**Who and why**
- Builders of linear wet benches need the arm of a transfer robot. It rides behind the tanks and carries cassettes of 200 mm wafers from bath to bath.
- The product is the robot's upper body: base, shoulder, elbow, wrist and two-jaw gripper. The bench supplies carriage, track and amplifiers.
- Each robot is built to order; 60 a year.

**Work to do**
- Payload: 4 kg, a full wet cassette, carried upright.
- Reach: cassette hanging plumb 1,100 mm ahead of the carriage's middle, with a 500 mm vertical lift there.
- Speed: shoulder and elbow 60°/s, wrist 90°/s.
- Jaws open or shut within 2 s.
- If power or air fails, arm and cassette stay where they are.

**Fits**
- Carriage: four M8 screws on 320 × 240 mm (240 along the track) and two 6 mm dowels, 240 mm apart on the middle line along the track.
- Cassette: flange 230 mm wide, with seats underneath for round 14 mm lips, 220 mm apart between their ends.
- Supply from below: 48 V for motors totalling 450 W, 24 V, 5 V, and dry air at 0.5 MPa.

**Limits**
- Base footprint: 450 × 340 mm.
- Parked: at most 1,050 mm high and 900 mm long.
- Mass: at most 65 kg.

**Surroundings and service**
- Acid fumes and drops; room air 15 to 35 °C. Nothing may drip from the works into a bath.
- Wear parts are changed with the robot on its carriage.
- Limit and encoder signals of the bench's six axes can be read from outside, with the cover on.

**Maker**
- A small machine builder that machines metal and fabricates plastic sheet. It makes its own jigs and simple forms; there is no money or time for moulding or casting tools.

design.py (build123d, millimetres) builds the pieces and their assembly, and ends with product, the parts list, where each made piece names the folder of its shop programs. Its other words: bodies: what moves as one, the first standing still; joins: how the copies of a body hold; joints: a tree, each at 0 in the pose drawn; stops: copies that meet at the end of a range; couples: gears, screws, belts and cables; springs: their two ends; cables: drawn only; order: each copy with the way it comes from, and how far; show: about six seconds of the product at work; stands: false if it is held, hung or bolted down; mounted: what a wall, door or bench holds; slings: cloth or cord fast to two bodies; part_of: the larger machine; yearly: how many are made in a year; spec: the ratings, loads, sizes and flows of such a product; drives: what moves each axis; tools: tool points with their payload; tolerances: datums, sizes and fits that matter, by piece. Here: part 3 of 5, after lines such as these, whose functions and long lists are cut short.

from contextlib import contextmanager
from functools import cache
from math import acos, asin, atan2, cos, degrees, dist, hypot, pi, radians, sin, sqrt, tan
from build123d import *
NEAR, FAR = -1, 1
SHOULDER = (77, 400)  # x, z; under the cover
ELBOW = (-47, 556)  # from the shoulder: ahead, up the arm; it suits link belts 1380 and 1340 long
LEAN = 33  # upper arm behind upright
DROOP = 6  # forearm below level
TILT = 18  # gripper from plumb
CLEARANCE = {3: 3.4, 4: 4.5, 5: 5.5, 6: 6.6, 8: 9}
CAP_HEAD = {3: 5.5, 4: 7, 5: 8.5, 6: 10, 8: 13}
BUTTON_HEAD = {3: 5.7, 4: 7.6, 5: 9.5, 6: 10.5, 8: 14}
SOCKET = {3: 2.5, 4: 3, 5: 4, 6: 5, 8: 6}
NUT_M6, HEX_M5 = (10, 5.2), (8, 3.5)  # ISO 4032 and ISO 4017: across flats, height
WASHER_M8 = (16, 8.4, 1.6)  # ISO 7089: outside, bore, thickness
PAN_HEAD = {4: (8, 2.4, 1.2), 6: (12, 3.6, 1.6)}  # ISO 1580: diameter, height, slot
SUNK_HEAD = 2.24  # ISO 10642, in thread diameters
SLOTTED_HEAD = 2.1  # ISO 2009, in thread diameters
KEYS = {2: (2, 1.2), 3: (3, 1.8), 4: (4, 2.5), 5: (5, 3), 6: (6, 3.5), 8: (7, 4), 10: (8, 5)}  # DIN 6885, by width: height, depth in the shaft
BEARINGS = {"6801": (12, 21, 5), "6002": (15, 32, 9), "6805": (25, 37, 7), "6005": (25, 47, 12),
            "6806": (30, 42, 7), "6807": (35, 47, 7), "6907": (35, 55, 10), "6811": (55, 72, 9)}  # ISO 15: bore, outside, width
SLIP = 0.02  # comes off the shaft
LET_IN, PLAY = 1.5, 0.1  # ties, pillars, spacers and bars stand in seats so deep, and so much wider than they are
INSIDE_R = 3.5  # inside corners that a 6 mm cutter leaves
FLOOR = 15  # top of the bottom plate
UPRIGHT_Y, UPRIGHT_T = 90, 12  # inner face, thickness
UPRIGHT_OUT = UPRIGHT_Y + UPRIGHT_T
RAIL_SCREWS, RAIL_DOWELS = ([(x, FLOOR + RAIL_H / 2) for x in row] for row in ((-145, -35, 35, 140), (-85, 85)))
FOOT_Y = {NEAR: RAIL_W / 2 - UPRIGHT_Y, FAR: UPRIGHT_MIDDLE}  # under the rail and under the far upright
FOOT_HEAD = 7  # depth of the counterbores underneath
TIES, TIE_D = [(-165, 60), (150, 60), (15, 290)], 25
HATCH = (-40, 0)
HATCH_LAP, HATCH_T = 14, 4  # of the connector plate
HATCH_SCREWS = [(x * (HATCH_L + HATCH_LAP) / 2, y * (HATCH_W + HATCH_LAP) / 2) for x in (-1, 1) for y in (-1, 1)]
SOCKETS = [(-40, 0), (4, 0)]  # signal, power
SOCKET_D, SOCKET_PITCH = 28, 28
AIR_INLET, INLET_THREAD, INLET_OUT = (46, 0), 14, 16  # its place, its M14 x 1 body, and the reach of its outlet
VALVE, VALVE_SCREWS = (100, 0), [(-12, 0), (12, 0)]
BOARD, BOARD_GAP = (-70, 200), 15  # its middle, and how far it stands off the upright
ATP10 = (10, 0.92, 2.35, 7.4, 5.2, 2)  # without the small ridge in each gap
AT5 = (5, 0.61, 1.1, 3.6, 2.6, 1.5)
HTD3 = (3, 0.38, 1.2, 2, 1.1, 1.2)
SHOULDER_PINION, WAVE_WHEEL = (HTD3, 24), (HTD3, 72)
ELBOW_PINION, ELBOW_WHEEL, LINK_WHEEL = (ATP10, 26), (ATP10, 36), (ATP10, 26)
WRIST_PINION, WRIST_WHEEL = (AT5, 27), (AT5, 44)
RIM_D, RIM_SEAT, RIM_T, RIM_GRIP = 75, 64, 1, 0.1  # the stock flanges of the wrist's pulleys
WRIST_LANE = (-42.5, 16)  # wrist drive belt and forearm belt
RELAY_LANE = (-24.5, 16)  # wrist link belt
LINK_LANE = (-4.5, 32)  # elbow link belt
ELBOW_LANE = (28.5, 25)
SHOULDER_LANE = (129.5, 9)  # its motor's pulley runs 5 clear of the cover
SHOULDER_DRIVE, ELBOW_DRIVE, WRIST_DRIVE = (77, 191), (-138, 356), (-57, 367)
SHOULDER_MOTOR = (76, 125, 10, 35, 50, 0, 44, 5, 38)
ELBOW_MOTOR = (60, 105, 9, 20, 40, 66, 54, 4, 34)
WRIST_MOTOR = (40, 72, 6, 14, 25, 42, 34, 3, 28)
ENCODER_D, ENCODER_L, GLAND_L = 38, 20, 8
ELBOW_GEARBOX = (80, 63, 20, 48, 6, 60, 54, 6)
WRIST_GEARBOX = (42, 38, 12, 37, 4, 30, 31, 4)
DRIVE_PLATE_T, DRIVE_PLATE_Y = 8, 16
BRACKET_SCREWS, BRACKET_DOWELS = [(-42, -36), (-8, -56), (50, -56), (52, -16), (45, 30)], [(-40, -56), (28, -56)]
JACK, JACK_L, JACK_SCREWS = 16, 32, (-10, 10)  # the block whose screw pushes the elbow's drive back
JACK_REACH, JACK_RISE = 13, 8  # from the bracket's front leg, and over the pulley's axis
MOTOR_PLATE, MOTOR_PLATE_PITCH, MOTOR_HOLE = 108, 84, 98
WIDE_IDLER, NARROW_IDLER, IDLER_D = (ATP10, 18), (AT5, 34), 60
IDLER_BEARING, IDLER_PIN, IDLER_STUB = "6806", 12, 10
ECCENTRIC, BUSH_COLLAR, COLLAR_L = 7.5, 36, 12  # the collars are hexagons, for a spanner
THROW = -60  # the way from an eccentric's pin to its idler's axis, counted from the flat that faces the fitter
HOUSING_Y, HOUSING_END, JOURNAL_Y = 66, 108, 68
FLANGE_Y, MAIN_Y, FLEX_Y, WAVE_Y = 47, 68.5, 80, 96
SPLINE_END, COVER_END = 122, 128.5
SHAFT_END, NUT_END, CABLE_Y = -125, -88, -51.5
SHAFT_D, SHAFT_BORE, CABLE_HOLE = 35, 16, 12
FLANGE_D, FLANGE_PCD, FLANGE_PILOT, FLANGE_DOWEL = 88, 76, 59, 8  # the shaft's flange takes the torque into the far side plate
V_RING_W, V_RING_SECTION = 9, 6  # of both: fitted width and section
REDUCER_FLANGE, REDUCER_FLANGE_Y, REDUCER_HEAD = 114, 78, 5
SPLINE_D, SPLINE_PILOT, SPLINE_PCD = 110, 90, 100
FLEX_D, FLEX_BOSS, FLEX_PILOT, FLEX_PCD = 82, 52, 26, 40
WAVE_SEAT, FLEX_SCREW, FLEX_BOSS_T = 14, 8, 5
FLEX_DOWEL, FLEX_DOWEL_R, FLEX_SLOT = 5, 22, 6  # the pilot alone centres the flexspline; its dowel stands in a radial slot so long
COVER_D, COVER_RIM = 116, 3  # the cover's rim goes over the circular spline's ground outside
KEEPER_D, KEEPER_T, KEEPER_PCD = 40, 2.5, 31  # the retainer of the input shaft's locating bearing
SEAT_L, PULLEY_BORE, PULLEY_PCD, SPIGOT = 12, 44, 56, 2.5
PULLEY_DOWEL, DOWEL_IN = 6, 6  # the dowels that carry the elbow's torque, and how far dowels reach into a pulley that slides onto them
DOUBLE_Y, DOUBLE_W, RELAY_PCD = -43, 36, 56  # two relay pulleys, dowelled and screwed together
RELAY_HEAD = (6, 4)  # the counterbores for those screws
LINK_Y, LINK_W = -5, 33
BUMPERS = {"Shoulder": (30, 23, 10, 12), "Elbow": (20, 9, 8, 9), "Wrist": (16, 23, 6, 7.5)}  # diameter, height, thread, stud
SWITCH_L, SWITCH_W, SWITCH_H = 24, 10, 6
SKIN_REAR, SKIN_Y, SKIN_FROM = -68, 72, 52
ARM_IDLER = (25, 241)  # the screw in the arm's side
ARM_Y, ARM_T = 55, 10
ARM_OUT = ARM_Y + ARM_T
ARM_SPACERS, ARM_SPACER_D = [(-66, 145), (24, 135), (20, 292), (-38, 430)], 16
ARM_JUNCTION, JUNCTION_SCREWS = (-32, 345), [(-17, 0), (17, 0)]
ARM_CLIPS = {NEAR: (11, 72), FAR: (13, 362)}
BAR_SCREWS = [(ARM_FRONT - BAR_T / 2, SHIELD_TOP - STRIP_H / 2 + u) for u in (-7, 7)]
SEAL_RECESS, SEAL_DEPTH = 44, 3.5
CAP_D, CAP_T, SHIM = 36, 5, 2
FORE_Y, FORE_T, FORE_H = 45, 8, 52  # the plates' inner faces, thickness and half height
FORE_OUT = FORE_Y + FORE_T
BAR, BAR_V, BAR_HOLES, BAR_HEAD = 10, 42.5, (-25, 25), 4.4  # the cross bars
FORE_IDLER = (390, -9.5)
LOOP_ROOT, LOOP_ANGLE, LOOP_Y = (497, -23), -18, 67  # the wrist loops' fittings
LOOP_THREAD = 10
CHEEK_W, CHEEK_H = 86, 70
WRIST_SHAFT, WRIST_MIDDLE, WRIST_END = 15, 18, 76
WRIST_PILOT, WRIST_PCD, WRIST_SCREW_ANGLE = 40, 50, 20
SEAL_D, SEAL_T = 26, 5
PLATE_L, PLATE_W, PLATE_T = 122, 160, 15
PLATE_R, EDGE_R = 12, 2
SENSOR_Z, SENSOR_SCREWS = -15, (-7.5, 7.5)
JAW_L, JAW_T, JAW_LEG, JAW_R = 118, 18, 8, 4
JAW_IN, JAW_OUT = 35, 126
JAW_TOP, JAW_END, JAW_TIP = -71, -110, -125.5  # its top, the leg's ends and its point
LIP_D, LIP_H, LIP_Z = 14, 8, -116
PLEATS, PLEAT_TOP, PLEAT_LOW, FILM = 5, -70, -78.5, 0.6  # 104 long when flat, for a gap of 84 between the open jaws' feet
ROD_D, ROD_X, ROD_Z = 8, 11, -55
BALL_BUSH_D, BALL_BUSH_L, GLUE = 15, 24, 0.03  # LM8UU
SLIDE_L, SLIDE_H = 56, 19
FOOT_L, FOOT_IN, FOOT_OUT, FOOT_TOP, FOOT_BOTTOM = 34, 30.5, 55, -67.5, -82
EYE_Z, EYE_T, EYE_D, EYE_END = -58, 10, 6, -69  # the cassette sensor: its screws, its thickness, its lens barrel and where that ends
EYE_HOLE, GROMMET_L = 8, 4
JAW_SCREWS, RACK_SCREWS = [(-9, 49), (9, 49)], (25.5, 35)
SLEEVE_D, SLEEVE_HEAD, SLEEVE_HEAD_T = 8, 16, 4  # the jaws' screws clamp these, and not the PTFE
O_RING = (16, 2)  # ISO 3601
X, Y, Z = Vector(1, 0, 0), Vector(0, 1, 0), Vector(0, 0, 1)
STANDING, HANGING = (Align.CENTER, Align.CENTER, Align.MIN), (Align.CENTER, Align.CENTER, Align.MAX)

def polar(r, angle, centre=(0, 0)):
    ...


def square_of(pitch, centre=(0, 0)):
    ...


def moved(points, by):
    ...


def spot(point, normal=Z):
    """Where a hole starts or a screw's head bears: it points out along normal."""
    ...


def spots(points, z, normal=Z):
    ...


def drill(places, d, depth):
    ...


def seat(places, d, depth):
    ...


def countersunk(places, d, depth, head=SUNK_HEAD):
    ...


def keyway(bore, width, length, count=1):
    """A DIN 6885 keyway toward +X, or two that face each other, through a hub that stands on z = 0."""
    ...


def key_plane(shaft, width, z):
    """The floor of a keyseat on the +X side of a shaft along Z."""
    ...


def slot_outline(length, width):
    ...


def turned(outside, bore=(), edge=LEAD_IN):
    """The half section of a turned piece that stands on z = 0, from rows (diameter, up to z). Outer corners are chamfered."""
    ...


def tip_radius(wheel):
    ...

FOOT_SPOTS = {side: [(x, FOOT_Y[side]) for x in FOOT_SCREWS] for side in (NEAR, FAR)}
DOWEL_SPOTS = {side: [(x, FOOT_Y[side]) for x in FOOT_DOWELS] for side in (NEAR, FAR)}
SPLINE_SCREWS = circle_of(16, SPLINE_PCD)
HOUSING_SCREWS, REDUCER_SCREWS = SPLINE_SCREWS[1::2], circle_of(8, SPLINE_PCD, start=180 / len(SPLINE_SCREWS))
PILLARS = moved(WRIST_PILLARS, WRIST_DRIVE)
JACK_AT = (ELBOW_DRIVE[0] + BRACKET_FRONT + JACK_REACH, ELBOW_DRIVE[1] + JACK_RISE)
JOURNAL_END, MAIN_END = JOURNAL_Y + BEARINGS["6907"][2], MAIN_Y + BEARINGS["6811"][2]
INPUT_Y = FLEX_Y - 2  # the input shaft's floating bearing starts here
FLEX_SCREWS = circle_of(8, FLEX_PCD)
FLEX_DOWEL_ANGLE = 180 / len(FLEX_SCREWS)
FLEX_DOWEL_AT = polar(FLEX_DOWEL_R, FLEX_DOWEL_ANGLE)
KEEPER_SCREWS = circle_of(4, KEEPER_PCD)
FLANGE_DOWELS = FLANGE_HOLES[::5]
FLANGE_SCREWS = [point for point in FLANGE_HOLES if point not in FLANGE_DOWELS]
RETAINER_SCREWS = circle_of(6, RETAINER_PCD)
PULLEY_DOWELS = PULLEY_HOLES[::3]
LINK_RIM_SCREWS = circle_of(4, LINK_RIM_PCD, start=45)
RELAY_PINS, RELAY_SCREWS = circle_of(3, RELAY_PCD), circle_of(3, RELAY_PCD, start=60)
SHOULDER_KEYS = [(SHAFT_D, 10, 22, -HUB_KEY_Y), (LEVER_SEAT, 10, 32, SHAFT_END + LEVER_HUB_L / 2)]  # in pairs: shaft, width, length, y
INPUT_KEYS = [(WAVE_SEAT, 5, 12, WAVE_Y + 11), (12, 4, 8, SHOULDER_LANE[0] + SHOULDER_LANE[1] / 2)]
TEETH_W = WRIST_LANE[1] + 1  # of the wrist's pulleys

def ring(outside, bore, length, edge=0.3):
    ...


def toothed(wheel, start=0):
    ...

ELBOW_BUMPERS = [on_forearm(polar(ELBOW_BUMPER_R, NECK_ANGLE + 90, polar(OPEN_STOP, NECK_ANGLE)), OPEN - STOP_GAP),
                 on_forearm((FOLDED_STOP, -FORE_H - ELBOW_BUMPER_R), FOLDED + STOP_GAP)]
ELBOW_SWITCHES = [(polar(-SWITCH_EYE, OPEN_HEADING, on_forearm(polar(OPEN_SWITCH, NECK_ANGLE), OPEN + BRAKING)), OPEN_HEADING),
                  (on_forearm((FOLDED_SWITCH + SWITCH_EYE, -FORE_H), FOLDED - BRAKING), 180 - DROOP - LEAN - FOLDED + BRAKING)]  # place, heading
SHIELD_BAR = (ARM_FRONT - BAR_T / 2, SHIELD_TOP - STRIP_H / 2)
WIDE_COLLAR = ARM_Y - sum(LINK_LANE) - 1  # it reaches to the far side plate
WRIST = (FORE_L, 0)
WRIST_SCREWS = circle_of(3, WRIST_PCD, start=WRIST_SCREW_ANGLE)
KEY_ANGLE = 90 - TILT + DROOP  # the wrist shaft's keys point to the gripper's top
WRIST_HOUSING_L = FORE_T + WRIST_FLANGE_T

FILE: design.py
@cache
def make_jaw():
    """The far jaw; the near one is the same piece turned round. Its lip goes under the cassette's flange."""
    under = JAW_TOP - JAW_T
    with BuildPart() as jaw:
        with BuildSketch(Plane.XY.offset(JAW_TOP)):
            with Locations((0, JAW_IN)):
                RectangleRounded(JAW_L, JAW_OUT - JAW_IN, JAW_R, align=(Align.CENTER, Align.MIN))
        extrude(amount=JAW_TIP - JAW_TOP)
        fillet(jaw.edges().group_by(Axis.Z)[-1], EDGE_R)
        with Locations((0, JAW_OUT - JAW_LEG, under)):
            Box(JAW_L, JAW_OUT, JAW_L, align=(Align.CENTER, Align.MAX, Align.MAX), mode=Mode.SUBTRACT)
        with BuildSketch(Plane.XZ):
            for x in (-1, 1):
                Polygon((x * LIP_D / 2, JAW_TIP), (x * JAW_L / 2, JAW_TIP), (x * JAW_L / 2, JAW_END), align=None)
        extrude(amount=JAW_OUT, dir=Y, mode=Mode.SUBTRACT)
        with BuildSketch(Plane.XZ.offset(JAW_LEG - JAW_OUT)):
            with Locations((0, LIP_Z)):
                Circle(LIP_D / 2)
        extrude(amount=LIP_H)
        with BuildSketch(Plane.XY.offset(JAW_TOP)):
            RectangleRounded(FOOT_L + 0.2, 2 * FOOT_OUT + 0.2, INSIDE_R)
        extrude(amount=FOOT_BOTTOM - FILM - JAW_TOP, mode=Mode.SUBTRACT)
        drill(spots(JAW_SCREWS, under, -Z), SLEEVE_D + PLAY, JAW_T)
        drill(spots(JAW_SCREWS, under, -Z), SLEEVE_HEAD + 2 * PLAY, SLEEVE_HEAD_T)
    return jaw.part


SLEEVE_L = FOOT_BOTTOM - JAW_TOP + JAW_T


@cache
def make_jaw_sleeve():
    """Is screwed tight against the jaw's foot; the jaw hangs on its head."""
    with BuildPart() as sleeve:
        revolve(turned([(SLEEVE_HEAD, SLEEVE_HEAD_T), (SLEEVE_D, SLEEVE_L)], edge=0.3))
        countersunk([spot((0, 0, 0), -Z)], 5, SLEEVE_L)
    return sleeve.part


# ---------------------------------------------------------------- Bought parts

def socket(d, z, depth):
    with BuildSketch(Plane.XY.offset(z)) as hexagon:
        RegularPolygon(d / 2, 6, major_radius=False)
    extrude(hexagon.sketch, amount=-depth, mode=Mode.SUBTRACT)


def half_section(*points):
    with BuildSketch(Plane.XZ) as section:
        Polygon(*points, align=None)
    return section.sketch


def shank(d, length):
    return (0, -length), (0.39 * d, -length), (d / 2, 0.11 * d - length)


@cache
def make_cap_screw(d, length):
    r = CAP_HEAD[d] / 2
    with BuildPart() as screw:
        revolve(half_section(*shank(d, length), (d / 2, 0), (r, 0), (r, 0.9 * d), (0.9 * r, d), (0, d)))
        socket(SOCKET[d], d, 0.55 * d)
    return screw.part


@cache
def make_button_screw(d, length):
    r, high = BUTTON_HEAD[d] / 2, 0.55 * d
    with BuildPart() as screw:
        with BuildSketch(Plane.XZ):
            with BuildLine():
                Polyline((0.45 * r, high), (0, high), *shank(d, length), (d / 2, 0), (r, 0), (r, 0.15 * high))
                ThreePointArc((r, 0.15 * high), (0.77 * r, 0.66 * high), (0.45 * r, high))
            make_face()
        revolve()
        socket(0.62 * d, high, 0.6 * high)
    return screw.part


@cache
def make_countersunk_screw(d, length):
    r = SUNK_HEAD * d / 2
    with BuildPart() as screw:
        revolve(half_section(*shank(d, length), (d / 2, d / 2 - r), (r, 0), (0, 0)))
        socket(0.62 * d, 0, 0.44 * d)
    return screw.part


@cache
def make_set_screw(d, length):
    with BuildPart() as screw:
        revolve(half_section(*shank(d, length), (d / 2, 0), (0, 0)))
        socket(d / 2, 0, 0.45 * d)
    return screw.part


@cache
def make_nut(d, across, height):
    with BuildPart() as nut:
        hexagon(across, height)
        drill([spot((0, 0, height))], d, height)
    return nut.part


@cache
def make_washer():
    return ring(*WASHER_M8, edge=0)


@cache
def make_hex_screw(length):
    across, height = HEX_M5
    with BuildPart() as screw:
        hexagon(across, height)
        revolve(half_section(*shank(5, length), (2.5, 0), (0, 0)))
    return screw.part


@cache
def make_hood_screw():
    r = SLOTTED_HEAD * 2
    with BuildPart() as screw:
        revolve(half_section(*shank(4, 10), (2, 2 - r), (r, 0), (0, 0)))
        Box(2 * r, 1.2, 1, align=HANGING, mode=Mode.SUBTRACT)
    return screw.part


@cache
def make_pan_screw(d, length):
    across, high, slot = PAN_HEAD[d]
    with BuildPart() as screw:
        revolve(half_section(*shank(d, length), (d / 2, 0), (across / 2, 0), (across / 2, 0.7 * high), (0.42 * across, high), (0, high)))
        with Locations((0, 0, high)):
            Box(across, slot, slot, align=HANGING, mode=Mode.SUBTRACT)
    return screw.part


@cache
def make_dowel(d, length):
    with BuildPart() as pin:
        revolve(turned([(d, length)], edge=d / 10))
    return pin.part


@cache
def make_key(width, length):
    with BuildPart() as key:
        extrude(slot_outline(length, width), amount=KEYS[width][0])
    return key.part


def race(size, play=0):
    """Where the rings part: the row of balls goes with the outer ring, and runs in the inner one's groove."""
    bore, outside, width = BEARINGS[size]
    land, groove = (bore + part * (outside - bore) + play for part in (0.32, 0.25))
    return [(land, 0.35 * width + play / 2), (groove, 0.65 * width - play / 2), (land, width)]


@cache
def make_inner_ring(size):
    bore, _, width = BEARINGS[size]
    with BuildPart() as inner:
        revolve(turned(race(size), [(bore, width)], edge=0))
    return inner.part


@cache
def make_outer_ring(size):
    _, outside, width = BEARINGS[size]
    with BuildPart() as outer:
        revolve(turned([(outside, width)], race(size, 0.06), edge=0))
        chamfer(outer.edges().filter_by(GeomType.CIRCLE).sort_by(SortBy.RADIUS)[-2:], 0.3)
    return outer.part


@cache
def make_v_ring(d, height, section=4):
    """Stretched onto d; its lip is bent back by the face that turns, at height."""
    r, height = d / 2 - 0.5, height + 0.8
    rim = r + section
    with BuildPart() as seal:
        revolve(half_section((r, 0), (rim, 0), (rim, height - 3), (r + 1.2, height - 3), (rim + 0.4, height - 0.6), (rim + 0.4, height), (rim - 0.4, height), (r, height - 2.6)))
    return seal.part


@cache
def make_lip_seal():
    r, outside = WRIST_SHAFT / 2 - 0.3, SEAL_D / 2 + 0.3
    with BuildPart() as seal:
        revolve(half_section((r, 1), (r + 0.8, 1), (r + 1.6, SEAL_T - 1.2), (outside - 1.5, SEAL_T - 1.2), (outside - 1.5, 0), (outside, 0), (outside, SEAL_T), (r + 0.8, SEAL_T), (r, 2)))
    return seal.part


@cache
def make_o_ring():
    with BuildPart() as seal:
        Torus(sum(O_RING) / 2, O_RING[1] / 2)
    return seal.part


BUSH_L = 7


@cache
def make_cable_bush():
    return ring(CABLE_HOLE + 0.4, CABLE_HOLE - 1.5, BUSH_L)


@cache
def make_shaft_bush():
    return ring(SHAFT_BORE + 0.4, SHAFT_BORE - 1.5, BUSH_L)


@cache
def make_sensor_grommet():
    return ring(EYE_HOLE + 0.4, EYE_D - 0.3, GROMMET_L)


@cache
def make_ball_bush():
    return ring(BALL_BUSH_D, ROD_D + SLIP, BALL_BUSH_L)


@cache
def make_pulley_flange():
    return ring(RIM_D, RIM_SEAT, RIM_T, edge=0)


@cache
def make_lock_nut():
    with BuildPart() as nut:
        revolve(turned([(41, 1.2), (52, 8)], [(SHAFT_D, 8)]))
        with PolarLocations(26, 4):
            Box(4, 5, 8, align=STANDING, mode=Mode.SUBTRACT)
    return nut.part


@cache
def make_circular_spline():
    height = SPLINE_END - UPRIGHT_OUT
    with BuildPart() as spline:
        revolve(turned([(SPLINE_PILOT - SLIP, 3), (SPLINE_D - SLIP, height + 3)], [(FLEX_D + 0.4, height + 3)]))
        drill(spots(SPLINE_SCREWS, height + 3), CLEARANCE[5], height)
    return spline.part


@cache
def make_flexspline():
    height = SPLINE_END - 2.5 - FLEX_Y
    with BuildPart() as cup:
        revolve(half_section((FLEX_PILOT / 2, 0), (FLEX_BOSS / 2, 0), (FLEX_BOSS / 2, 1), (FLEX_D / 2 - 0.5, 1), (FLEX_D / 2 - 0.5, height - 16), (FLEX_D / 2, height - 16),
                             (FLEX_D / 2, height), (FLEX_D / 2 - 1.3, height), (FLEX_D / 2 - 1.3, 1.8), (FLEX_BOSS / 2, 1.8), (FLEX_BOSS / 2, FLEX_BOSS_T), (FLEX_PILOT / 2, FLEX_BOSS_T)))
        drill(spots(FLEX_SCREWS, FLEX_BOSS_T), CLEARANCE[FLEX_SCREW], FLEX_BOSS_T)
        extrude(Location((*FLEX_DOWEL_AT, 0), (0, 0, FLEX_DOWEL_ANGLE)) * slot_outline(FLEX_SLOT, FLEX_DOWEL + SLIP), amount=FLEX_BOSS_T, mode=Mode.SUBTRACT)
    return cup.part


WAVE_SCREW, WAVE_PULLEY_SCREW = spot((-13, 0, 4), -X), spot((-18, 0, (SHOULDER_LANE[1] + 1) / 2), -X)  # where their threads start


@cache
def make_wave_generator():
    with BuildPart() as generator:
        revolve(turned([(26, 8), (FLEX_D - 3, 21)], [(WAVE_SEAT, 21)]))
        keyway(WAVE_SEAT, 5, 21)
        drill([WAVE_SCREW], 4, 13)
    return generator.part


@cache
def make_wave_pulley():
    """Its boss holds the locating bearing's inner ring against the shaft's shoulder."""
    width, boss = SHOULDER_LANE[1] + 1, SHOULDER_LANE[0] - 0.5 - SPLINE_END - BEARINGS["6801"][2]
    with BuildPart() as pulley:
        extrude(toothed(WAVE_WHEEL), amount=width)
        Cylinder(14.5 / 2, boss, align=HANGING)
        drill([spot((0, 0, width))], 12, width + boss)
        with Locations((0, 0, -boss)):
            keyway(12, 4, width + boss)
        drill([WAVE_PULLEY_SCREW], 4, 18)
        drill([WAVE_PULLEY_SCREW * Rot(180, 0, 0)], 4.5, 18)
    return pulley.part


PINION_HUB = 10


def pinion_hub(wheel):
    return min(2 * round(tip_radius(wheel)) - 4, 60)


@cache
def make_drive_pulley(wheel, lane, bore, key):
    """A stock pulley with two flanges; its hub and set screw are on top."""
    width, hub = lane[1] + 1, pinion_hub(wheel)
    flange = 2 * round(tip_radius(wheel)) + 6
    with BuildPart() as pulley:
        extrude(toothed(wheel, 1), amount=width)
        with Locations((0, 0, 0), (0, 0, width + 1)):
            Cylinder(flange / 2, 1, align=STANDING)
        Cylinder(hub / 2, width + 2 + PINION_HUB, align=STANDING)
        drill([spot((0, 0, width + 2 + PINION_HUB))], bore, width + 2 + PINION_HUB)
        keyway(bore, key, width + 2 + PINION_HUB)
        drill([spot((-hub / 2, 0, width + 2 + PINION_HUB / 2), -X)], 4, hub / 2)
    return pulley.part


def belt_line(wheels, out):
    """The spans of a belt round wheels (centre, radius; negative on the belt's back), out from its toothed side."""
    spans = []
    for (start, r0), (end, r1) in zip(wheels, wheels[1:] + wheels[:1]):
        heading = degrees(atan2(end[1] - start[1], end[0] - start[0]) - asin((r1 - r0) / dist(start, end)))
        spans.append((polar(r0 + out, heading - 90, start), polar(r1 + out, heading - 90, end), heading))
    return spans


def belt_loop(wheels, out):
    spans = belt_line(wheels, out)
    with BuildSketch() as loop:
        with BuildLine():
            for (start, end, heading), (onward, _, _) in zip(spans, spans[1:] + spans[:1]):
                Line(start, end)
                TangentArc(end, onward, tangent=polar(1, heading))
        make_face()
    return loop.sketch


def two_wheels(driver, pinion, wheel):
    return [(driver, tip_radius(pinion)), (SHOULDER, tip_radius(wheel))]


ARM_ROLLER, FORE_ROLLER = (ARM_IDLER[0], ARM_IDLER[1] + ECCENTRIC), (FORE_IDLER[0] + ECCENTRIC, FORE_IDLER[1])
BELTS = {  # profile, lane, wheels
    "Shoulder belt": (HTD3, SHOULDER_LANE, two_wheels(SHOULDER_DRIVE, SHOULDER_PINION, WAVE_WHEEL)),
    "Elbow drive belt": (ATP10, ELBOW_LANE, two_wheels(ELBOW_DRIVE, ELBOW_PINION, ELBOW_WHEEL)),
    "Wrist drive belt": (AT5, WRIST_LANE, two_wheels(WRIST_DRIVE, WRIST_PINION, WRIST_WHEEL)),
    "Elbow link belt": (ATP10, LINK_LANE, [((0, 0), tip_radius(LINK_WHEEL)), (ARM_ROLLER, tip_radius(WIDE_IDLER)), (ELBOW, tip_radius(LINK_WHEEL))]),
    "Wrist link belt": (AT5, RELAY_LANE, [((0, 0), tip_radius(WRIST_WHEEL)), (ARM_ROLLER, tip_radius(NARROW_IDLER)), (ELBOW, tip_radius(WRIST_WHEEL))]),
    "Forearm belt": (AT5, WRIST_LANE, [((0, 0), tip_radius(WRIST_WHEEL)), (FORE_ROLLER, -IDLER_D / 2 - AT5[-1]), (WRIST, tip_radius(WRIST_WHEEL))]),
}


@cache
def make_belt(name):
    # Its back, without the teeth
    profile, (_, width), wheels = BELTS[name]
    with BuildPart() as belt:
        extrude(belt_loop(wheels, profile[-1]), amount=width, dir=Z)
        extrude(belt_loop(wheels, 0), amount=width, dir=Z, mode=Mode.SUBTRACT)
    return belt.part


def belt_name(name):
    (pitch, pitch_line, *_), (_, width), wheels = BELTS[name]
    length = pitch * round(belt_loop(wheels, pitch_line).wire().length / pitch)
    profile = {10: "ATP10 GEN III", 5: "AT5 GEN III", 3: "HTD 3M"}[pitch]
    return f"steel-corded polyurethane timing belt {profile}, {pitch} pitch, {width} wide, {length} long"


def gland(r, z):
    """Where a lead leaves, toward +X."""
    with Locations(spot((r + GLAND_L, 0, z), X)):
        Cylinder(4.5, GLAND_L + 2, align=HANGING)


def glands(motor):
    """The ends of the glands of motor, brake and encoder."""
    d, length, *_, brake = motor
    return [(d / 2 + GLAND_L, 0, 12 - length), (d / 2 - 2 + GLAND_L, 0, -length - brake / 2), (ENCODER_D / 2 + GLAND_L, 0, -length - brake - ENCODER_L / 2)]


MOTOR_FLANGE = 6


@cache
def make_motor(motor):
    """Its face lies on z = 0, the shaft points to +Z."""
    d, length, shaft, _, pilot, flange, pitch, screw, _ = motor
    with BuildPart() as case:
        Cylinder(d / 2, length, align=HANGING)
        Cylinder(pilot / 2 - SLIP / 2, 2.5, align=STANDING)
        gland(d / 2, glands(motor)[0][2])
        if flange:
            with BuildSketch():
                RectangleRounded(flange, flange, 3)
            extrude(amount=-MOTOR_FLANGE)
            drill(spots(square_of(pitch), 0), CLEARANCE[screw], MOTOR_FLANGE)
        else:
            drill(spots(square_of(pitch), 0), screw, 10)
        drill([spot((0, 0, 2.5))], shaft + 0.1, length + 2.5)
        drill([spot((0, 0, -16))], 0.62 * d + 1, length - 32)
    return case.part


SHAFT_KEYS = {6: 2, 9: 3, 10: 4}  # of the motors


@cache
def make_armature(motor):
    d, length, shaft, reach, *_, brake = motor
    key, key_l = SHAFT_KEYS[shaft], 4 * SHAFT_KEYS[shaft]
    with BuildPart() as armature:
        with Locations((0, 0, reach)):
            Cylinder(shaft / 2, reach + length + brake + ENCODER_L / 2, align=HANGING)
        with Locations((0, 0, -16.1)):
            Cylinder(0.31 * d, length - 32.2, align=HANGING)
        extrude(key_plane(shaft, key, reach - 2 - key_l / 2) * slot_outline(key_l, key), amount=KEYS[key][0])
    return armature.part


@cache
def make_brake(motor):
    d, _, shaft, *_, length = motor
    with BuildPart() as brake:
        Cylinder(d / 2 - 2, length, align=HANGING)
        gland(d / 2 - 2, -length / 2)
        drill([spot((0, 0, 0))], shaft + 0.6, length)
    return brake.part


@cache
def make_encoder():
    with BuildPart() as encoder:
        Cylinder(ENCODER_D / 2, ENCODER_L, align=HANGING)
        gland(ENCODER_D / 2, -ENCODER_L / 2)
        drill([spot((0, 0, 0))], 12, ENCODER_L - 4)
    return encoder.part


def motor_face(gearbox):
    """Where the motor sits under a gearbox whose output face lies on z = 0."""
    return Location(Plane((0, -gearbox[1], -gearbox[0] / 2), x_dir=X, z_dir=Y))


def crown(gearbox):
    """Diameter, thickness and depth of the wheel on the output shaft."""
    return 0.72 * gearbox[0], 0.16 * gearbox[0], 0.42 * gearbox[0]


@cache
def make_gearbox(gearbox, motor):
    size, drop, shaft, _, _, pilot, pitch, screw = gearbox
    d, thickness, depth = crown(gearbox)
    with BuildPart() as case:
        with BuildSketch():
            with Locations((0, -drop)):
                RectangleRounded(size, drop + size / 2, 1, align=(Align.CENTER, Align.MIN))
        extrude(amount=-size)
        Cylinder(pilot / 2 - SLIP / 2, 4, align=STANDING)
        drill([spot((0, 0, 4))], shaft + 0.1, size)
        drill([spot((0, 0, 0.1 - depth))], d + 1, thickness + 0.2)
        drill(spots(square_of(pitch), 0), screw, 2.2 * screw)
        face = motor_face(gearbox) * Rot(180, 0, 0)
        drill([face], motor[4], 3)
        drill([face], 2 * motor[2] + 0.2, drop - d / 2 + 1)
        drill([face * Pos(x, y, 0) for x, y in square_of(motor[6])], motor[7], 2.6 * motor[7])
    return case.part


@cache
def make_gearbox_output(gearbox):
    size, _, shaft, reach, key, *_ = gearbox
    d, thickness, depth = crown(gearbox)
    with BuildPart() as output:
        with Locations((0, 0, reach)):
            Cylinder(shaft / 2, reach + size - 5, align=HANGING)
        with Locations((0, 0, -depth)):
            Cylinder(d / 2, thickness, align=HANGING)
        extrude(key_plane(shaft, key, (reach + 11) / 2) * slot_outline(reach - 15, key), amount=KEYS[key][0])
    return output.part


@cache
def make_gearbox_input(gearbox, motor):
    """The keyed hollow shaft that takes the motor's."""
    with BuildPart() as coupling:
        with Locations((0, 0, 3.5)):
            Cylinder(motor[2], gearbox[1] - crown(gearbox)[0] / 2 - 4, align=STANDING)
        drill([spot((0, 0, 0), -Z)], motor[2], motor[3] + 0.5)
        keyway(motor[2], SHAFT_KEYS[motor[2]], motor[3] + 0.5)
    return coupling.part


@cache
def make_bumper(joint):
    d, height, screw, stud = BUMPERS[joint]
    with BuildPart() as bumper:
        Cylinder(d / 2, height, align=STANDING)
        fillet(bumper.edges().sort_by(Axis.Z)[-1], 1)
        Cylinder(screw / 2, stud, align=HANGING)
        socket(screw - 2, height, 5)
    return bumper.part


SWITCH_SEAT = 2.5  # under its screw's head


@cache
def make_limit_switch():
    """Senses through its top, at the +X end."""
    with BuildPart() as switch:
        extrude(slot_outline(SWITCH_L, SWITCH_W), amount=SWITCH_H)
        drill([spot((0, 0, SWITCH_H))], 3.2, SWITCH_H)
        drill([spot((0, 0, SWITCH_H))], 6, SWITCH_H - SWITCH_SEAT)
    return switch.part


JUNCTION_L, JUNCTION_W, JUNCTION_H, JUNCTION_SEAT = 44, 18, 12, 3


@cache
def make_junction_box():
    with BuildPart() as box:
        with BuildSketch():
            RectangleRounded(JUNCTION_L, JUNCTION_W, 2)
        extrude(amount=JUNCTION_H)
        drill(spots(JUNCTION_SCREWS, JUNCTION_H), 3.2, JUNCTION_H)
        drill(spots(JUNCTION_SCREWS, JUNCTION_H), 6, JUNCTION_H - JUNCTION_SEAT)
    return box.part


CLIP_T, CLIP_AT, CLIP_LIFT = 2, 11.5, 3.2  # the cables pass so far from the screw, and so high


@cache
def make_cable_clip():
    with BuildPart() as clip:
        with Locations((-5, 0, 0)):
            Box(10, 10, CLIP_T, align=(Align.MIN, Align.CENTER, Align.MIN))
        with Locations((CLIP_AT, 0, 0)):
            Box(14.4, 10, 7.8, align=STANDING)
            Box(11.6, 10, 6.4, align=STANDING, mode=Mode.SUBTRACT)
        drill([spot((0, 0, CLIP_T))], 4.3, CLIP_T)
    return clip.part


def hexagon(across, height, turn=0):
    with BuildSketch() as outline:
        RegularPolygon(across / 2, 6, major_radius=False, rotation=turn)
    extrude(outline.sketch, amount=height)


@cache
def make_stand_off(d, length, stud):
    with BuildPart() as post:
        hexagon(2 * d, length)
        Cylinder(d / 2, stud, align=HANGING)
        drill([spot((0, 0, length))], d, 3 * d)
    return post.part


SOCKET_H, SOCKET_FLANGE = 22, 2.5


@cache
def make_socket():
    """A keyed round receptacle: the bench's plug comes from below, the leads leave on top."""
    with BuildPart() as shell:
        with BuildSketch():
            RectangleRounded(SOCKET_PITCH + 8, SOCKET_PITCH + 8, 3)
        extrude(amount=SOCKET_FLANGE)
        Cylinder(13, SOCKET_H, align=STANDING)
        Cylinder(SOCKET_D / 2, 17, align=HANGING)
        drill([spot((0, 0, -17), -Z)], SOCKET_D - 4, 11)
        with Locations((SOCKET_D / 2 - 2, 0, -17)):
            Box(3, 2.5, 11, align=STANDING)
        drill(spots(square_of(SOCKET_PITCH), SOCKET_FLANGE), 3.2, SOCKET_FLANGE)
    return shell.part


INLET_L, INLET_NUT = 14, (17, 5)


@cache
def make_air_inlet():
    """The bench's 6 mm tube is pushed in from below, through a release ring; a fixed restrictor in its top bleeds purge air into the base."""
    with BuildPart() as inlet:
        hexagon(INLET_NUT[0], 22)
        Cylinder(INLET_THREAD / 2, INLET_L, align=HANGING)
        Cylinder(5, INLET_L + 2.5, align=HANGING)
        with Locations(spot((INLET_OUT, 0, 14), X)):
            Cylinder(5, 10, align=HANGING)
        mouth = spot((0, 0, -INLET_L - 2.5), -Z)
        seat([mouth], 6, 16)
        drill([mouth], 4, 34)
        drill([spot((INLET_OUT, 0, 14), X)], 4, INLET_OUT)
        drill([spot((0, 0, 22))], 0.6, 5)
    return inlet.part


VALVE_L, VALVE_W, VALVE_H = 56, 18, 26
VALVE_OUTLET = Location(Plane((0, -VALVE_W / 2, 18), x_dir=-X, z_dir=-Y))  # an M5 port


@cache
def make_valve():
    with BuildPart() as valve:
        Box(VALVE_L, VALVE_W, VALVE_H, align=STANDING)
        drill(spots(VALVE_SCREWS, VALVE_H), 3.2, VALVE_H)
        drill(spots(VALVE_SCREWS, VALVE_H), 6, VALVE_H - 13)
        drill([spot((-VALVE_L / 2, 0, 18), -X)], 4, 6)
        drill([VALVE_OUTLET], THROTTLE[0], 6)
    return valve.part


@cache
def make_elbow_fitting(thread, stud, d, rise, reach):
    """Screws in along -Z; its outlet points to +X."""
    with BuildPart() as fitting:
        Cylinder(d / 2, rise + d / 2, align=STANDING)
        fillet(fitting.edges().sort_by(Axis.Z)[-1], d / 8)
        Cylinder(thread / 2, stud, align=HANGING)
        with Locations(spot((reach, 0, rise), X)):
            Cylinder(0.42 * d, reach, align=HANGING)
        drill([spot((0, 0, -stud), -Z)], thread / 2, stud + rise + 1)
        drill([spot((reach, 0, rise), X)], thread / 2 - 0.5, reach)
    return fitting.part


LOOP_ELBOW = (LOOP_THREAD, FORE_T + 3, 15, LOOP_Y - FORE_OUT, 20)
RAM_ELBOW = (5, 3.5, 8, 6, 10)
THROTTLE = (5, 3.5, 10, 8, 14)
UNION_H, UNION_STUD = 27, 10


@cache
def make_throttle():
    """An elbow with a needle, which slows the air both ways; a nut locks the needle."""
    *_, d, rise, _ = THROTTLE
    with BuildPart() as throttle:
        add(make_elbow_fitting(*THROTTLE))
        with Locations((0, 0, rise + d / 2)):
            add(make_nut(3, 5.5, 2.4))
            Cylinder(1.5, 6, align=STANDING)
        with Locations((0, 0, rise + d / 2 + 6)):
            Cylinder(3.5, 4, align=STANDING)
    return throttle.part

@cache
def make_loop_union():
    with BuildPart() as union:
        hexagon(14, 13)
        Cylinder(6, UNION_H, align=STANDING)
        Cylinder(LOOP_THREAD / 2, UNION_STUD, align=HANGING)
        drill([spot((0, 0, UNION_H))], 5, UNION_H + PLATE_T)
    return union.part


@cache
def make_plate_plug():
    with BuildPart() as plug:
        hexagon(11, 13)
        Cylinder(3, 12, align=HANGING)
    return plug.part


SENSOR_T, SENSOR_L, SENSOR_H = 8, 40, 10
SENSOR_HOLES = spots([(y, 0) for y in SENSOR_SCREWS], 0, -Z)


@cache
def make_jaw_sensor():
    """Lies against the block's wall with z = 0, and looks down."""
    with BuildPart() as sensor:
        Box(SENSOR_L, SENSOR_H, SENSOR_T, align=STANDING)
        drill(SENSOR_HOLES, 3, 6.5)
    return sensor.part


@cache
def make_cassette_sensor():
    """Its lens stands outside the guard, 40 over the cassette."""
    with BuildPart() as sensor:
        Box(SENSOR_L, SENSOR_H, EYE_T, align=STANDING)
        with Locations(spot((0, 0, EYE_T / 2), -Y)):
            Cylinder(EYE_D / 2, EYE_Z - EYE_END, align=STANDING)
        drill(SENSOR_HOLES, 3, 6.5)
    return sensor.part


@cache
def make_bellows():
    """Pleats between the jaws' feet. The ear at each end lies between foot and jaw, and the jaw's two sleeves pass through it."""
    end = FOOT_IN - FILM
    folds = [(end * (k / PLEATS - 1), PLEAT_TOP if k % 2 else PLEAT_LOW) for k in range(2 * PLEATS + 1)]
    with BuildPart() as bellows:
        with BuildSketch(Plane.YZ):
            Polygon(*[(y, z - FILM) for y, z in folds], *reversed(folds), align=None)
            with Locations(*[(side * (end + FILM / 2), PLEAT_LOW) for side in (NEAR, FAR)]):
                Rectangle(FILM, PLEAT_LOW - FOOT_BOTTOM + FILM, align=(Align.CENTER, Align.MAX))
        extrude(amount=SLIDE_L / 2, both=True)
        with BuildSketch(Plane.XY.offset(FOOT_BOTTOM)):
            RectangleRounded(FOOT_L, 2 * FOOT_OUT, 4)
            Rectangle(FOOT_L, 2 * FOOT_IN, mode=Mode.SUBTRACT)
        extrude(amount=-FILM)
        drill(spots([(x, side * y) for x, y in JAW_SCREWS for side in (NEAR, FAR)], FOOT_BOTTOM), SLEEVE_D, FILM)
    return bellows.part


# ---------------------------------------------------------------- Where each copy goes, in the order of assembly

BASE = Plane.XZ.location
ARM = BASE * Location((*SHOULDER, 0), (0, 0, LEAN))
FORE = ARM * Location((*ELBOW, 0), (0, 0, -LEAN - DROOP))
HAND = FORE * Location((*WRIST, 0), (0, 0, DROOP - TILT))
GRIP = HAND * Pos(0, -CHEEK_H - PLATE_T, 0) * Rot(-90, 0, 0)

PLACES, BODIES, JOINS, STEPS = {}, {"base": []}, [], [[]]


def at(link, point, y, facing=NEAR, turn=0):
    """A place at a point of a link's side view, with the piece's +Z toward the near or the far side."""
    return link * Location((*point, -y), (0, 0, turn)) * Rot(0 if facing == NEAR else 180, 0, 0)


def strip_at(link, point, heading):
    """A place for a strip that starts at a point of the side view and spans the link."""
    return link * Location((*point, 0), (0, 0, heading)) * Rot(-90, 0, 0)


def axis(place, direction=Z):
    return (place * Pos(direction)).position - place.position


def listed(vector):
    return [round(value, 4) for value in vector]


def copies(piece, body, *places):
    known = PLACES.setdefault(piece, [])
    names = [f"{piece}-{len(known) + k + 1}" for k in range(len(places))]
    known += places
    BODIES.setdefault(body, []).extend(names)
    return names


def step(names, way=None, travel=250, **how):
    STEPS[-1].append({"put": names, **({"from": listed(way), "travel": travel} if way else {}), **how})


def fit(piece, body, place, way=None, travel=250, **how):
    """Puts one copy in, from that way."""
    names = copies(piece, body, place)
    step(names, way, travel, **how)
    return names[0]


def fit_all(piece, body, places, travel=40):
    """Puts in copies that each come from their own +Z."""
    names, ways = copies(piece, body, *places), {}
    for name, place in zip(names, places):
        ways.setdefault(tuple(listed(axis(place))), []).append(name)
    for way, together in ways.items():
        step(together, way, travel)
    return names


def screws(kind, d, length, body, place, holes, under=0, beyond=4):
    """Screws at the holes of the piece at place, their heads so far under its face."""
    return fit_all(f"{kind} screw M{d}x{length}", body, [place * hole * Pos(0, 0, -under) for hole in holes], length + beyond)


def cover_screws(body, place, holes):
    fit_all("Cover screw", body, [place * hole for hole in holes], 16)


def washered(kind, length, body, place, holes):
    """M8 screws over slots; each comes with its washer."""
    for hole in holes:
        with group(f"washered screw {len(PLACES.get('Washer M8', [])) + 1}", axis(place * hole), length + 4):
            fit(f"{kind} screw M8x{length}", body, place * hole * Pos(0, 0, WASHER_M8[2]))
            fit("Washer M8", body, place * hole, -axis(place * hole), length + 4)


@contextmanager
def group(name, way=None, travel=250, **how):
    """What is put in here is built aside, and then brought as one."""
    STEPS.append([])
    yield
    steps = STEPS.pop()
    STEPS[-1].append({"group": name, "steps": steps})
    step(["@" + name], way, travel, **how)


def join(kind, first, *others):
    JOINS.extend([first, other, kind] for other in others)


def bearing(size, place, way, inner, outer, housing=None, shaft=None, travel=250):
    """Both rings, each on its body, pressed into housing or onto shaft."""
    rings = copies(f"Inner ring {size}", inner, place) + copies(f"Outer ring {size}", outer, place)
    step(rings, way, travel)
    for held, holder in zip(rings, (shaft, housing)):
        if holder:
            join("press", held, holder)
    return rings


def key(shaft, place, body, d, width, length, z):
    seated = place * key_plane(d, width, z).location
    join("press", fit_all(f"Key {width}x{length}", body, [seated], 10)[0], shaft)


def link_belt(name, body, link):
    """Slid onto both pulleys from the open near side, slack, before their near flanges and its idler."""
    y, width = BELTS[name][1]
    fit(name, body, at(link, (0, 0), y + width), -Y)


def hung_belt(name, body="base", link=BASE):
    """Hung loosely on a pulley with two flanges, on the bench, and put in with it."""
    y, width = BELTS[name][1]
    fit(name, body, at(link, (0, 0), y + width), in_place="wound")


def flange(pulley, body, link, y, point=(0, 0), way=-Y):
    """Pressed on for good, on the bench; no belt has to pass it. y is its near face. Its bore scatters, so retaining compound backs up the fit."""
    name = fit("Pulley flange", body, at(link, point, y, FAR), way)
    for kind in ("press", "glue"):
        join(kind, name, pulley)


def link_flange(body, link):
    place = at(link, (0, 0), LINK_Y - RIM_T, FAR)
    fit("Link flange", body, place, -Y)
    screws("Countersunk", 3, 10, body, place, spots(LINK_RIM_SCREWS, 0, -Z))


def stood(piece, body, link, points, y, screw):
    """Rods or bars, each put into its seat in the far plate and screwed from outside at once."""
    for point in points:
        fit(piece, body, at(link, point, y), -Y)
        screw(FAR, [point])


def servo(joint, motor, face, way=None):
    """A motor comes with its brake and encoder."""
    _, length, *_, brake = motor
    step(copies(f"{joint} motor", "base", face) + copies(f"{joint} armature", f"{joint.lower()} rotor", face)
         + copies(f"{joint} brake", "base", face * Pos(0, 0, -length)) + copies(f"{joint} encoder", "base", face * Pos(0, 0, -length - brake)), way, 60)


def drive_pulley(joint, body, wheel, lane, bore, place, way):
    fit(f"{joint} drive pulley", body, place, way, 60)
    fit_all("Set screw M4x" + str(SET_SCREWS[joint]), body, [place * spot((-bore / 2 - SET_SCREWS[joint], 0, lane[1] + 3 + PINION_HUB / 2), -X)], SET_SCREWS[joint] + 4)


def gear_drive(joint, gearbox, motor, centre, pinion, lane, side, length):
    """A gearbox on its plate, with motor, pulley and belt; its screws have that length."""
    box = at(BASE, centre, side * DRIVE_PLATE_Y, side, 0 if side == NEAR else 180)
    outward, output, shaft = Y * side, f"{joint.lower()} gear", box * Rot(0, 0, -90)
    MOTOR_FACES[joint] = face = box * motor_face(gearbox) * Rot(0, 0, 0 if side == NEAR else 180)
    step(copies(f"{joint} gearbox", "base", box) + copies(f"{joint} gearbox output", output, shaft)
         + copies(f"{joint} gearbox input", f"{joint.lower()} rotor", face), -outward, 120)
    screws("Countersunk", gearbox[7], length, "base", box, spots(square_of(gearbox[6]), DRIVE_PLATE_T))
    servo(joint, motor, face, -Z)
    screws("Cap", motor[7], 12, "base", face, spots(square_of(motor[6]), -MOTOR_FLANGE, -Z))
    inner = min(abs(lane[0]), abs(sum(lane))) - 1.5
    drive_pulley(joint, output, pinion, lane, gearbox[2], shaft * Pos(0, 0, inner - DRIVE_PLATE_Y), outward)
    hung_belt(f"{joint} drive belt")


def bracket_screws(points):
    washered("Cap", 30, "base", at(BASE, ELBOW_DRIVE, UPRIGHT_OUT), spots(points, 0, -Z))


def elbow_drive():
    """Built aside, and stood on the far upright with its belt slack: two screws hold it loosely, and the jack screw is backed off."""
    with group("elbow drive", -Y):
        bracket = fit("Elbow drive bracket", "base", at(BASE, ELBOW_DRIVE, DRIVE_PLATE_Y))
        join("press", bracket, *fit_all("Dowel 8x20", "base", [at(BASE, point, UPRIGHT_Y - 10, FAR) for point in moved(BRACKET_DOWELS, ELBOW_DRIVE)]))
        gear_drive("Elbow", ELBOW_GEARBOX, ELBOW_MOTOR, ELBOW_DRIVE, ELBOW_PINION, ELBOW_LANE, FAR, 20)
    bracket_screws(BRACKET_SCREWS[:2])
    with group("jack screw", X, 30):
        fit("Cap screw M6x30", "base", JACK_PLACE * spot((30 - JACK_REACH, 0, 0), X))
        fit("Nut M6", "base", JACK_PLACE * spot((JACK / 2, 0, 0), X), -X, 30)


def wrist_drive():
    with group("wrist drive", -Y):
        fit("Wrist drive plate", "base", at(BASE, WRIST_DRIVE, -DRIVE_PLATE_Y))
        for point in PILLARS:
            fit_all("Long pillar", "base", [at(BASE, point, -DRIVE_PLATE_Y - LET_IN, FAR)])
            screws("Countersunk", 6, 20, "base", at(BASE, point, -DRIVE_PLATE_Y - DRIVE_PLATE_T), [Location()])
        gear_drive("Wrist", WRIST_GEARBOX, WRIST_MOTOR, WRIST_DRIVE, WRIST_PINION, WRIST_LANE, NEAR, 16)
    screws("Cap", 6, 25, "base", at(BASE, (0, 0), UPRIGHT_OUT), spots(PILLARS, 0, -Z))


def switches(body, link, y, facing, places):
    for point, heading in places:
        place = at(link, point, y, facing, heading)
        fit_all("Limit switch", body, [place], 12)
        screws("Cap", 3, 8 if link is BASE else 6, body, place, [spot((0, 0, SWITCH_SEAT))])


def screwed_on(piece, body, place, d, length, holes, z):
    fit_all(piece, body, [place], 20)
    screws("Cap" if d == 3 else "Button", d, length, body, place, spots(holes, z))


def idler_on_pin(piece, body, link, roller, lane, facing, throw):
    """An idler on its bearings and eccentric, slid onto the pin and left loose. throw: the way from the pin to the idler's axis.
    The eccentric is pressed into the first bearing while a tube can back its inner ring. The second goes on last, pushed by both rings at once, with idler and eccentric on a stepped anvil."""
    name, width, seat_l = piece.lower(), lane[1] + 2, BEARINGS[IDLER_BEARING][2]
    place, along = at(link, roller, lane[0] - 1 if facing == FAR else sum(lane) + 1, facing, throw + facing * THROW), Y * facing
    kind, collar = ("Wide", WIDE_COLLAR) if lane is LINK_LANE else ("Narrow", COLLAR_L)
    with group(name, -Y):
        wheel = fit(piece, name, place)
        inner, _ = bearing(IDLER_BEARING, place, -along, body, name, wheel)
        bush = fit(f"{kind} eccentric", body, place * Pos(0, 0, -collar), -along)
        join("press", bush, inner)
        bearing(IDLER_BEARING, place * Pos(0, 0, width - seat_l), along, body, name, wheel, bush)


RELAYS = {"wrist input": (ARM, "6807", "Shoulder spacer"), "wrist relay": (FORE, "6005", "Elbow spacer")}  # at the shoulder and at the elbow
RELAY_MIDDLE = DOUBLE_Y + TEETH_W


def inner_relay(body):
    link, size, _ = RELAYS[body]
    with group(f"inner {body}", -Y):
        pulley = fit("Inner relay pulley", body, at(link, (0, 0), RELAY_MIDDLE, FAR))
        bearing(size, at(link, (0, 0), DOUBLE_Y + DOUBLE_W - SEAT_L, FAR), Y, "upper arm", body, pulley)
        flange(pulley, body, link, RELAY_MIDDLE + RIM_T + TEETH_W, way=Y)


def outer_relay(body):
    """Slides into its slack belt and onto the inner pulley, with the middle flange between them."""
    link, size, spacer = RELAYS[body]
    place = at(link, (0, 0), DOUBLE_Y - RIM_T, FAR)
    fit(spacer, "upper arm", at(link, (0, 0), DOUBLE_Y + SEAT_L, FAR), -Y)
    with group(f"outer {body}", -Y):
        pulley = fit("Outer relay pulley", body, place)
        bearing(size, at(link, (0, 0), DOUBLE_Y + SEAT_L), -Y, "upper arm", body, pulley)
        join("press", pulley, *fit_all("Dowel 4x12", body, [place * hole for hole in spots(RELAY_PINS, RIM_T + TEETH_W + DOWEL_IN - 12)]))
        flange(pulley, body, link, DOUBLE_Y - RIM_T)
    screws("Cap", 3, 20, body, place, spots(RELAY_SCREWS, 0, -Z), RELAY_HEAD[1])


def v_ring(name, housing, side):
    join("press", fit(name, "base", at(BASE, SHOULDER, side * (ARM_OUT + V_RING_W), -side), -Y * side), housing)  # stretched on


def arm_side(side):
    """A side plate with its cable clip and the elbow's bumpers."""
    plate = fit("Near arm plate" if side == NEAR else "Far arm plate", "upper arm", at(ARM, (0, 0), side * ARM_Y))
    screwed_on("Cable clip", "upper arm", at(ARM, ARM_CLIPS[side], side * ARM_Y, -side, 180), 4, 8, [(0, 0)], CLIP_T)
    fit_all("Elbow bumper", "upper arm", [at(ARM, point, side * ARM_Y, -side) for point in ELBOW_BUMPERS])
    return plate


def spacer_screws(side, points):
    screws("Countersunk", 6, 20, "upper arm", at(ARM, (0, 0), side * ARM_OUT), spots(points, 0, -Z * side))


def shield_bar_screws(side):
    screws("Countersunk", 4, 20, "upper arm", at(ARM, (0, 0), side * ARM_OUT), spots(BAR_SCREWS, 0, -Z * side))


def elbow_seal(side):
    place = at(ARM, ELBOW, side * (ARM_Y + SEAL_DEPTH), -side)
    with group(f"elbow seal {side}", -Y):
        join("press", fit("Seal collar", "upper arm", place), fit("Elbow V-ring", "upper arm", place, Y * side))  # stretched on


def elbow_cap(side):
    place = at(ARM, ELBOW, side * ARM_OUT, side)
    fit_all("Elbow cap", "upper arm", [place])
    screws("Countersunk", 6, 16, "upper arm", place, [spot((0, 0, CAP_T))])


def forearm_side(side):
    """A side plate with its elbow bearing, wrist housing and loop fitting."""
    outward, place = Y * side, at(FORE, WRIST, side * FORE_Y, side)
    plate = fit("Near forearm plate" if side == NEAR else "Far forearm plate", "forearm", at(FORE, (0, 0), side * FORE_Y))
    bearing("6805", at(FORE, (0, 0), side * FORE_Y, side), -outward, "upper arm", "forearm", plate)
    place *= Rot(0, 0, 0 if side == NEAR else -2 * WRIST_SCREW_ANGLE)
    with group(f"wrist housing {side}", outward):
        housing = fit("Wrist housing", "forearm", place)
        bearing("6002", place, -outward, "hand", "forearm", housing)
        join("press", fit("Lip seal", "forearm", place * Pos(0, 0, WRIST_HOUSING_L - SEAL_T), outward), housing)
    screws("Countersunk", 4, 16, "forearm", place, spots(WRIST_SCREWS, WRIST_HOUSING_L))
    fit_all(f"{LOOPS[side]} loop elbow", "forearm", [at(FORE, LOOP_ROOT, side * FORE_OUT, side, LOOP_ANGLE)])


def forearm_screws(side, points):
    screws("Cap", 4, 12, "forearm", at(FORE, (0, 0), side * FORE_OUT), spots(points, 0, -Z * side), BAR_HEAD)


def hood_stand_offs(side, points):
    fit_all("Hood stand-off", "forearm", [at(FORE, point, side * FORE_OUT, side) for point in points])


def tie_screws(side, points):
    screws("Cap", 8, 25, "base", at(BASE, (0, 0), side * UPRIGHT_OUT), spots(points, 0, -Z * side))


def dowels(holder, places):
    join("press", holder, *fit_all("Dowel 6x20", "base", places))


def footed(piece, side, place, side_dowels=()):
    """Gets its dowels on the bench, and is stood with them in the bottom plate's hole and slot."""
    with group(piece.lower(), Z, 40):
        dowels(fit(piece, "base", place), [*spots(DOWEL_SPOTS[side], FLOOR + 10, -Z), *side_dowels])
    screws("Cap", 6, 20, "base", Location(), spots(FOOT_SPOTS[side], 0, -Z), FOOT_HEAD)


LOOPS = {NEAR: "Cable", FAR: "Air"}
SET_SCREWS, MOTOR_FACES = {"Shoulder": 4, "Elbow": 20, "Wrist": 12}, {}
HATCH_PLACE, VALVE_PLACE = Pos(*HATCH, FLOOR), Pos(*VALVE, FLOOR)
BOARD_PLACE = at(BASE, BOARD, -UPRIGHT_OUT - BOARD_GAP)
SHOULDER_PLACE = at(ARM, (0, 0), SHAFT_END, FAR)
FLEX_PLACE = at(ARM, (0, 0), FLEX_Y, FAR)
WRIST_PLACE = at(FORE, WRIST, -WRIST_END, FAR, KEY_ANGLE)
JACK_PLACE = Pos(JACK_AT[0], UPRIGHT_Y - JACK / 2, JACK_AT[1])


def build_frame():
    fit("Bottom plate", "base", Location())
    screwed_on("Connector plate", "base", HATCH_PLACE, 4, 12, HATCH_SCREWS, HATCH_T)
    for name, centre in zip(("Signal socket", "Power socket"), SOCKETS):
        screwed_on(name, "base", HATCH_PLACE * Pos(*centre, HATCH_T), 3, 6, square_of(SOCKET_PITCH), SOCKET_FLANGE)
    fit_all("Air inlet", "base", [HATCH_PLACE * Pos(*AIR_INLET, HATCH_T)])
    fit_all("Air inlet nut", "base", [HATCH_PLACE * spot((*AIR_INLET, 0), -Z)])
    screwed_on("Gripper valve", "base", VALVE_PLACE, 3, 20, VALVE_SCREWS, 13)
    fit_all("Jaw throttle", "base", [VALVE_PLACE * VALVE_OUTLET])
    footed("Far upright", FAR, at(BASE, (0, 0), UPRIGHT_Y))
    footed("Foot rail", NEAR, Pos(0, FOOT_Y[NEAR], FLOOR), [at(BASE, point, 10 - UPRIGHT_Y) for point in RAIL_DOWELS])
    stood("Frame tie", "base", BASE, TIES, UPRIGHT_Y + LET_IN, tie_screws)
    fit("Jack block", "base", JACK_PLACE, -Y, 40)
    screws("Cap", 5, 20, "base", JACK_PLACE, [spot((0, JACK / 2 + UPRIGHT_T, z), Y) for z in JACK_SCREWS])
    place = at(BASE, SHOULDER, MAIN_Y, FAR, 360 / len(SPLINE_SCREWS))
    with group("reducer housing", -Y):
        housing = fit("Reducer housing", "base", place)
        bearing("6811", place, -Y, "upper arm", "base", housing)
        fit("Bearing retainer", "base", place * Pos(0, 0, HOUSING_Y - MAIN_Y), -Y)
        screws("Countersunk", 3, 8, "base", place, spots(RETAINER_SCREWS, HOUSING_Y - MAIN_Y, -Z))
    screws("Cap", 4, 16, "base", place, spots(REDUCER_SCREWS, REDUCER_FLANGE_Y - MAIN_Y, -Z), REDUCER_HEAD)
    v_ring("Far V-ring", housing, FAR)


def with_set_screw(piece, place, hole, bore):
    fit(piece, "wave generator", place, Y)
    fit_all("Set screw M4x6", "wave generator", [place * spot((-bore / 2 - 6, 0, hole.position.Z), -X)], 40)


def cable_bush(holder, start):
    """Lines the cables' way out of the hollow shaft."""
    join("press", fit_all("Cable bush", "upper arm", [ARM * spot((0, start, -CABLE_Y), Y)], 20)[0], holder)


def build_far_arm_side():
    """The arm is stacked up from its far side, on the shoulder's shaft."""
    with group("far arm side", -Y):
        plate = arm_side(FAR)
        with group("shoulder shaft", -Y):
            shaft = fit("Shoulder shaft", "upper arm", SHOULDER_PLACE)
            cable_bush(shaft, SHAFT_BORE / 2 + 0.5)
            join("press", shaft, *fit_all("Flexspline dowel", "upper arm", [FLEX_PLACE * Pos(*FLEX_DOWEL_AT, FLEX_BOSS_T - 16.5)]))  # it ends 0.5 under the screws' heads
        pins = fit_all(f"Dowel {FLANGE_DOWEL}x16", "upper arm", [at(ARM, point, FLANGE_Y + 16) for point in FLANGE_DOWELS])
        for holder in (shaft, plate):
            join("press", holder, *pins)
        screws("Cap", 6, 16, "upper arm", at(ARM, (0, 0), FLANGE_Y), spots(FLANGE_SCREWS, 0))
        switches("upper arm", ARM, ARM_Y + SWITCH_H, NEAR, ELBOW_SWITCHES)
        screwed_on("Junction box", "upper arm", at(ARM, ARM_JUNCTION, ARM_Y, NEAR, 90), 3, 10, JUNCTION_SCREWS, JUNCTION_SEAT)
        stood("Arm spacer", "upper arm", ARM, ARM_SPACERS, ARM_Y + LET_IN, spacer_screws)
        fit("Shield bar", "upper arm", at(ARM, SHIELD_BAR, 0), -Y)
        shield_bar_screws(FAR)
        join("press", fit("Arm idler pin", "upper arm", at(ARM, ARM_IDLER, SKIN_Y), -Y), plate)
    join("press", shaft, "Inner ring 6811-1")  # drawn in by the clamp disc and the flexspline's screws


def build_shoulder_drive():
    fit("Clamp disc", "upper arm", at(ARM, (0, 0), MAIN_END, FAR), Y)
    step(copies("Flexspline", "upper arm", FLEX_PLACE) + copies("Circular spline", "base", at(BASE, SHOULDER, UPRIGHT_OUT - 3, FAR)), Y)
    fit_all("Flexspline screw", "upper arm", [FLEX_PLACE * hole for hole in spots(FLEX_SCREWS, FLEX_BOSS_T)], 60)
    place, cover = at(BASE, SHOULDER, INPUT_Y, FAR), at(BASE, SHOULDER, SPLINE_END, FAR)
    with group("wave generator", Y):  # each ring is pressed on the bench, by a sleeve on that ring
        shaft = fit("Input shaft", "wave generator", place)
        bearing("6801", place, -Y, "wave generator", "upper arm", shaft=shaft)
        key(shaft, place, "wave generator", *INPUT_KEYS[0][:3], INPUT_KEYS[0][3] - INPUT_Y)
        with_set_screw("Wave generator", at(BASE, SHOULDER, WAVE_Y, FAR), WAVE_SCREW, WAVE_SEAT)
        with group("reducer cover", Y):
            bearing("6801", cover, -Y, "wave generator", "base", fit("Reducer cover", "base", cover * Pos(0, 0, -COVER_RIM)), shaft)
            fit("Input retainer", "base", cover * Pos(0, 0, -KEEPER_T), -Y)
            screws("Countersunk", 3, 8, "base", cover, spots(KEEPER_SCREWS, -KEEPER_T, -Z))
    screws("Countersunk", 5, 35, "base", at(BASE, SHOULDER, COVER_END, FAR), spots(SPLINE_SCREWS, 0))
    key(shaft, place, "wave generator", *INPUT_KEYS[1][:3], INPUT_KEYS[1][3] - INPUT_Y)
    with_set_screw("Wave pulley", at(BASE, SHOULDER, SHOULDER_LANE[0] - 0.5, FAR), WAVE_PULLEY_SCREW, 12)
    plate = at(BASE, SHOULDER_DRIVE, UPRIGHT_OUT, FAR)
    MOTOR_FACES["Shoulder"] = face = at(BASE, SHOULDER_DRIVE, UPRIGHT_OUT, FAR, -90)
    with group("shoulder motor", Y):
        fit("Motor plate", "base", plate)
        servo("Shoulder", SHOULDER_MOTOR, face, -Y)
        screws("Cap", 5, 16, "base", plate, spots(square_of(SHOULDER_MOTOR[6]), DRIVE_PLATE_T))
        drive_pulley("Shoulder", "shoulder rotor", SHOULDER_PINION, SHOULDER_LANE, SHOULDER_MOTOR[2], at(BASE, SHOULDER_DRIVE, sum(SHOULDER_LANE) + 1.5, NEAR, -90), Y)
        hung_belt("Shoulder belt")
    screws("Cap", 6, 20, "base", plate, spots(square_of(MOTOR_PLATE_PITCH), DRIVE_PLATE_T))


def shoulder_keys(k):
    *size, y = SHOULDER_KEYS[k]
    for turn in (0, 180):
        key("Shoulder shaft-1", SHOULDER_PLACE * Rot(0, 0, turn), "upper arm", *size, y - SHAFT_END)


def pulley_dowels(holder, body, link, length):
    """Pressed into what a link pulley is screwed to. Alone, the four carry 140 Nm with a shear of 44 MPa."""
    places = [at(link, point, LINK_Y + LINK_W - DOWEL_IN, FAR) for point in PULLEY_DOWELS]
    join("press", holder, *fit_all(f"Dowel {PULLEY_DOWEL}x{length}", body, places))
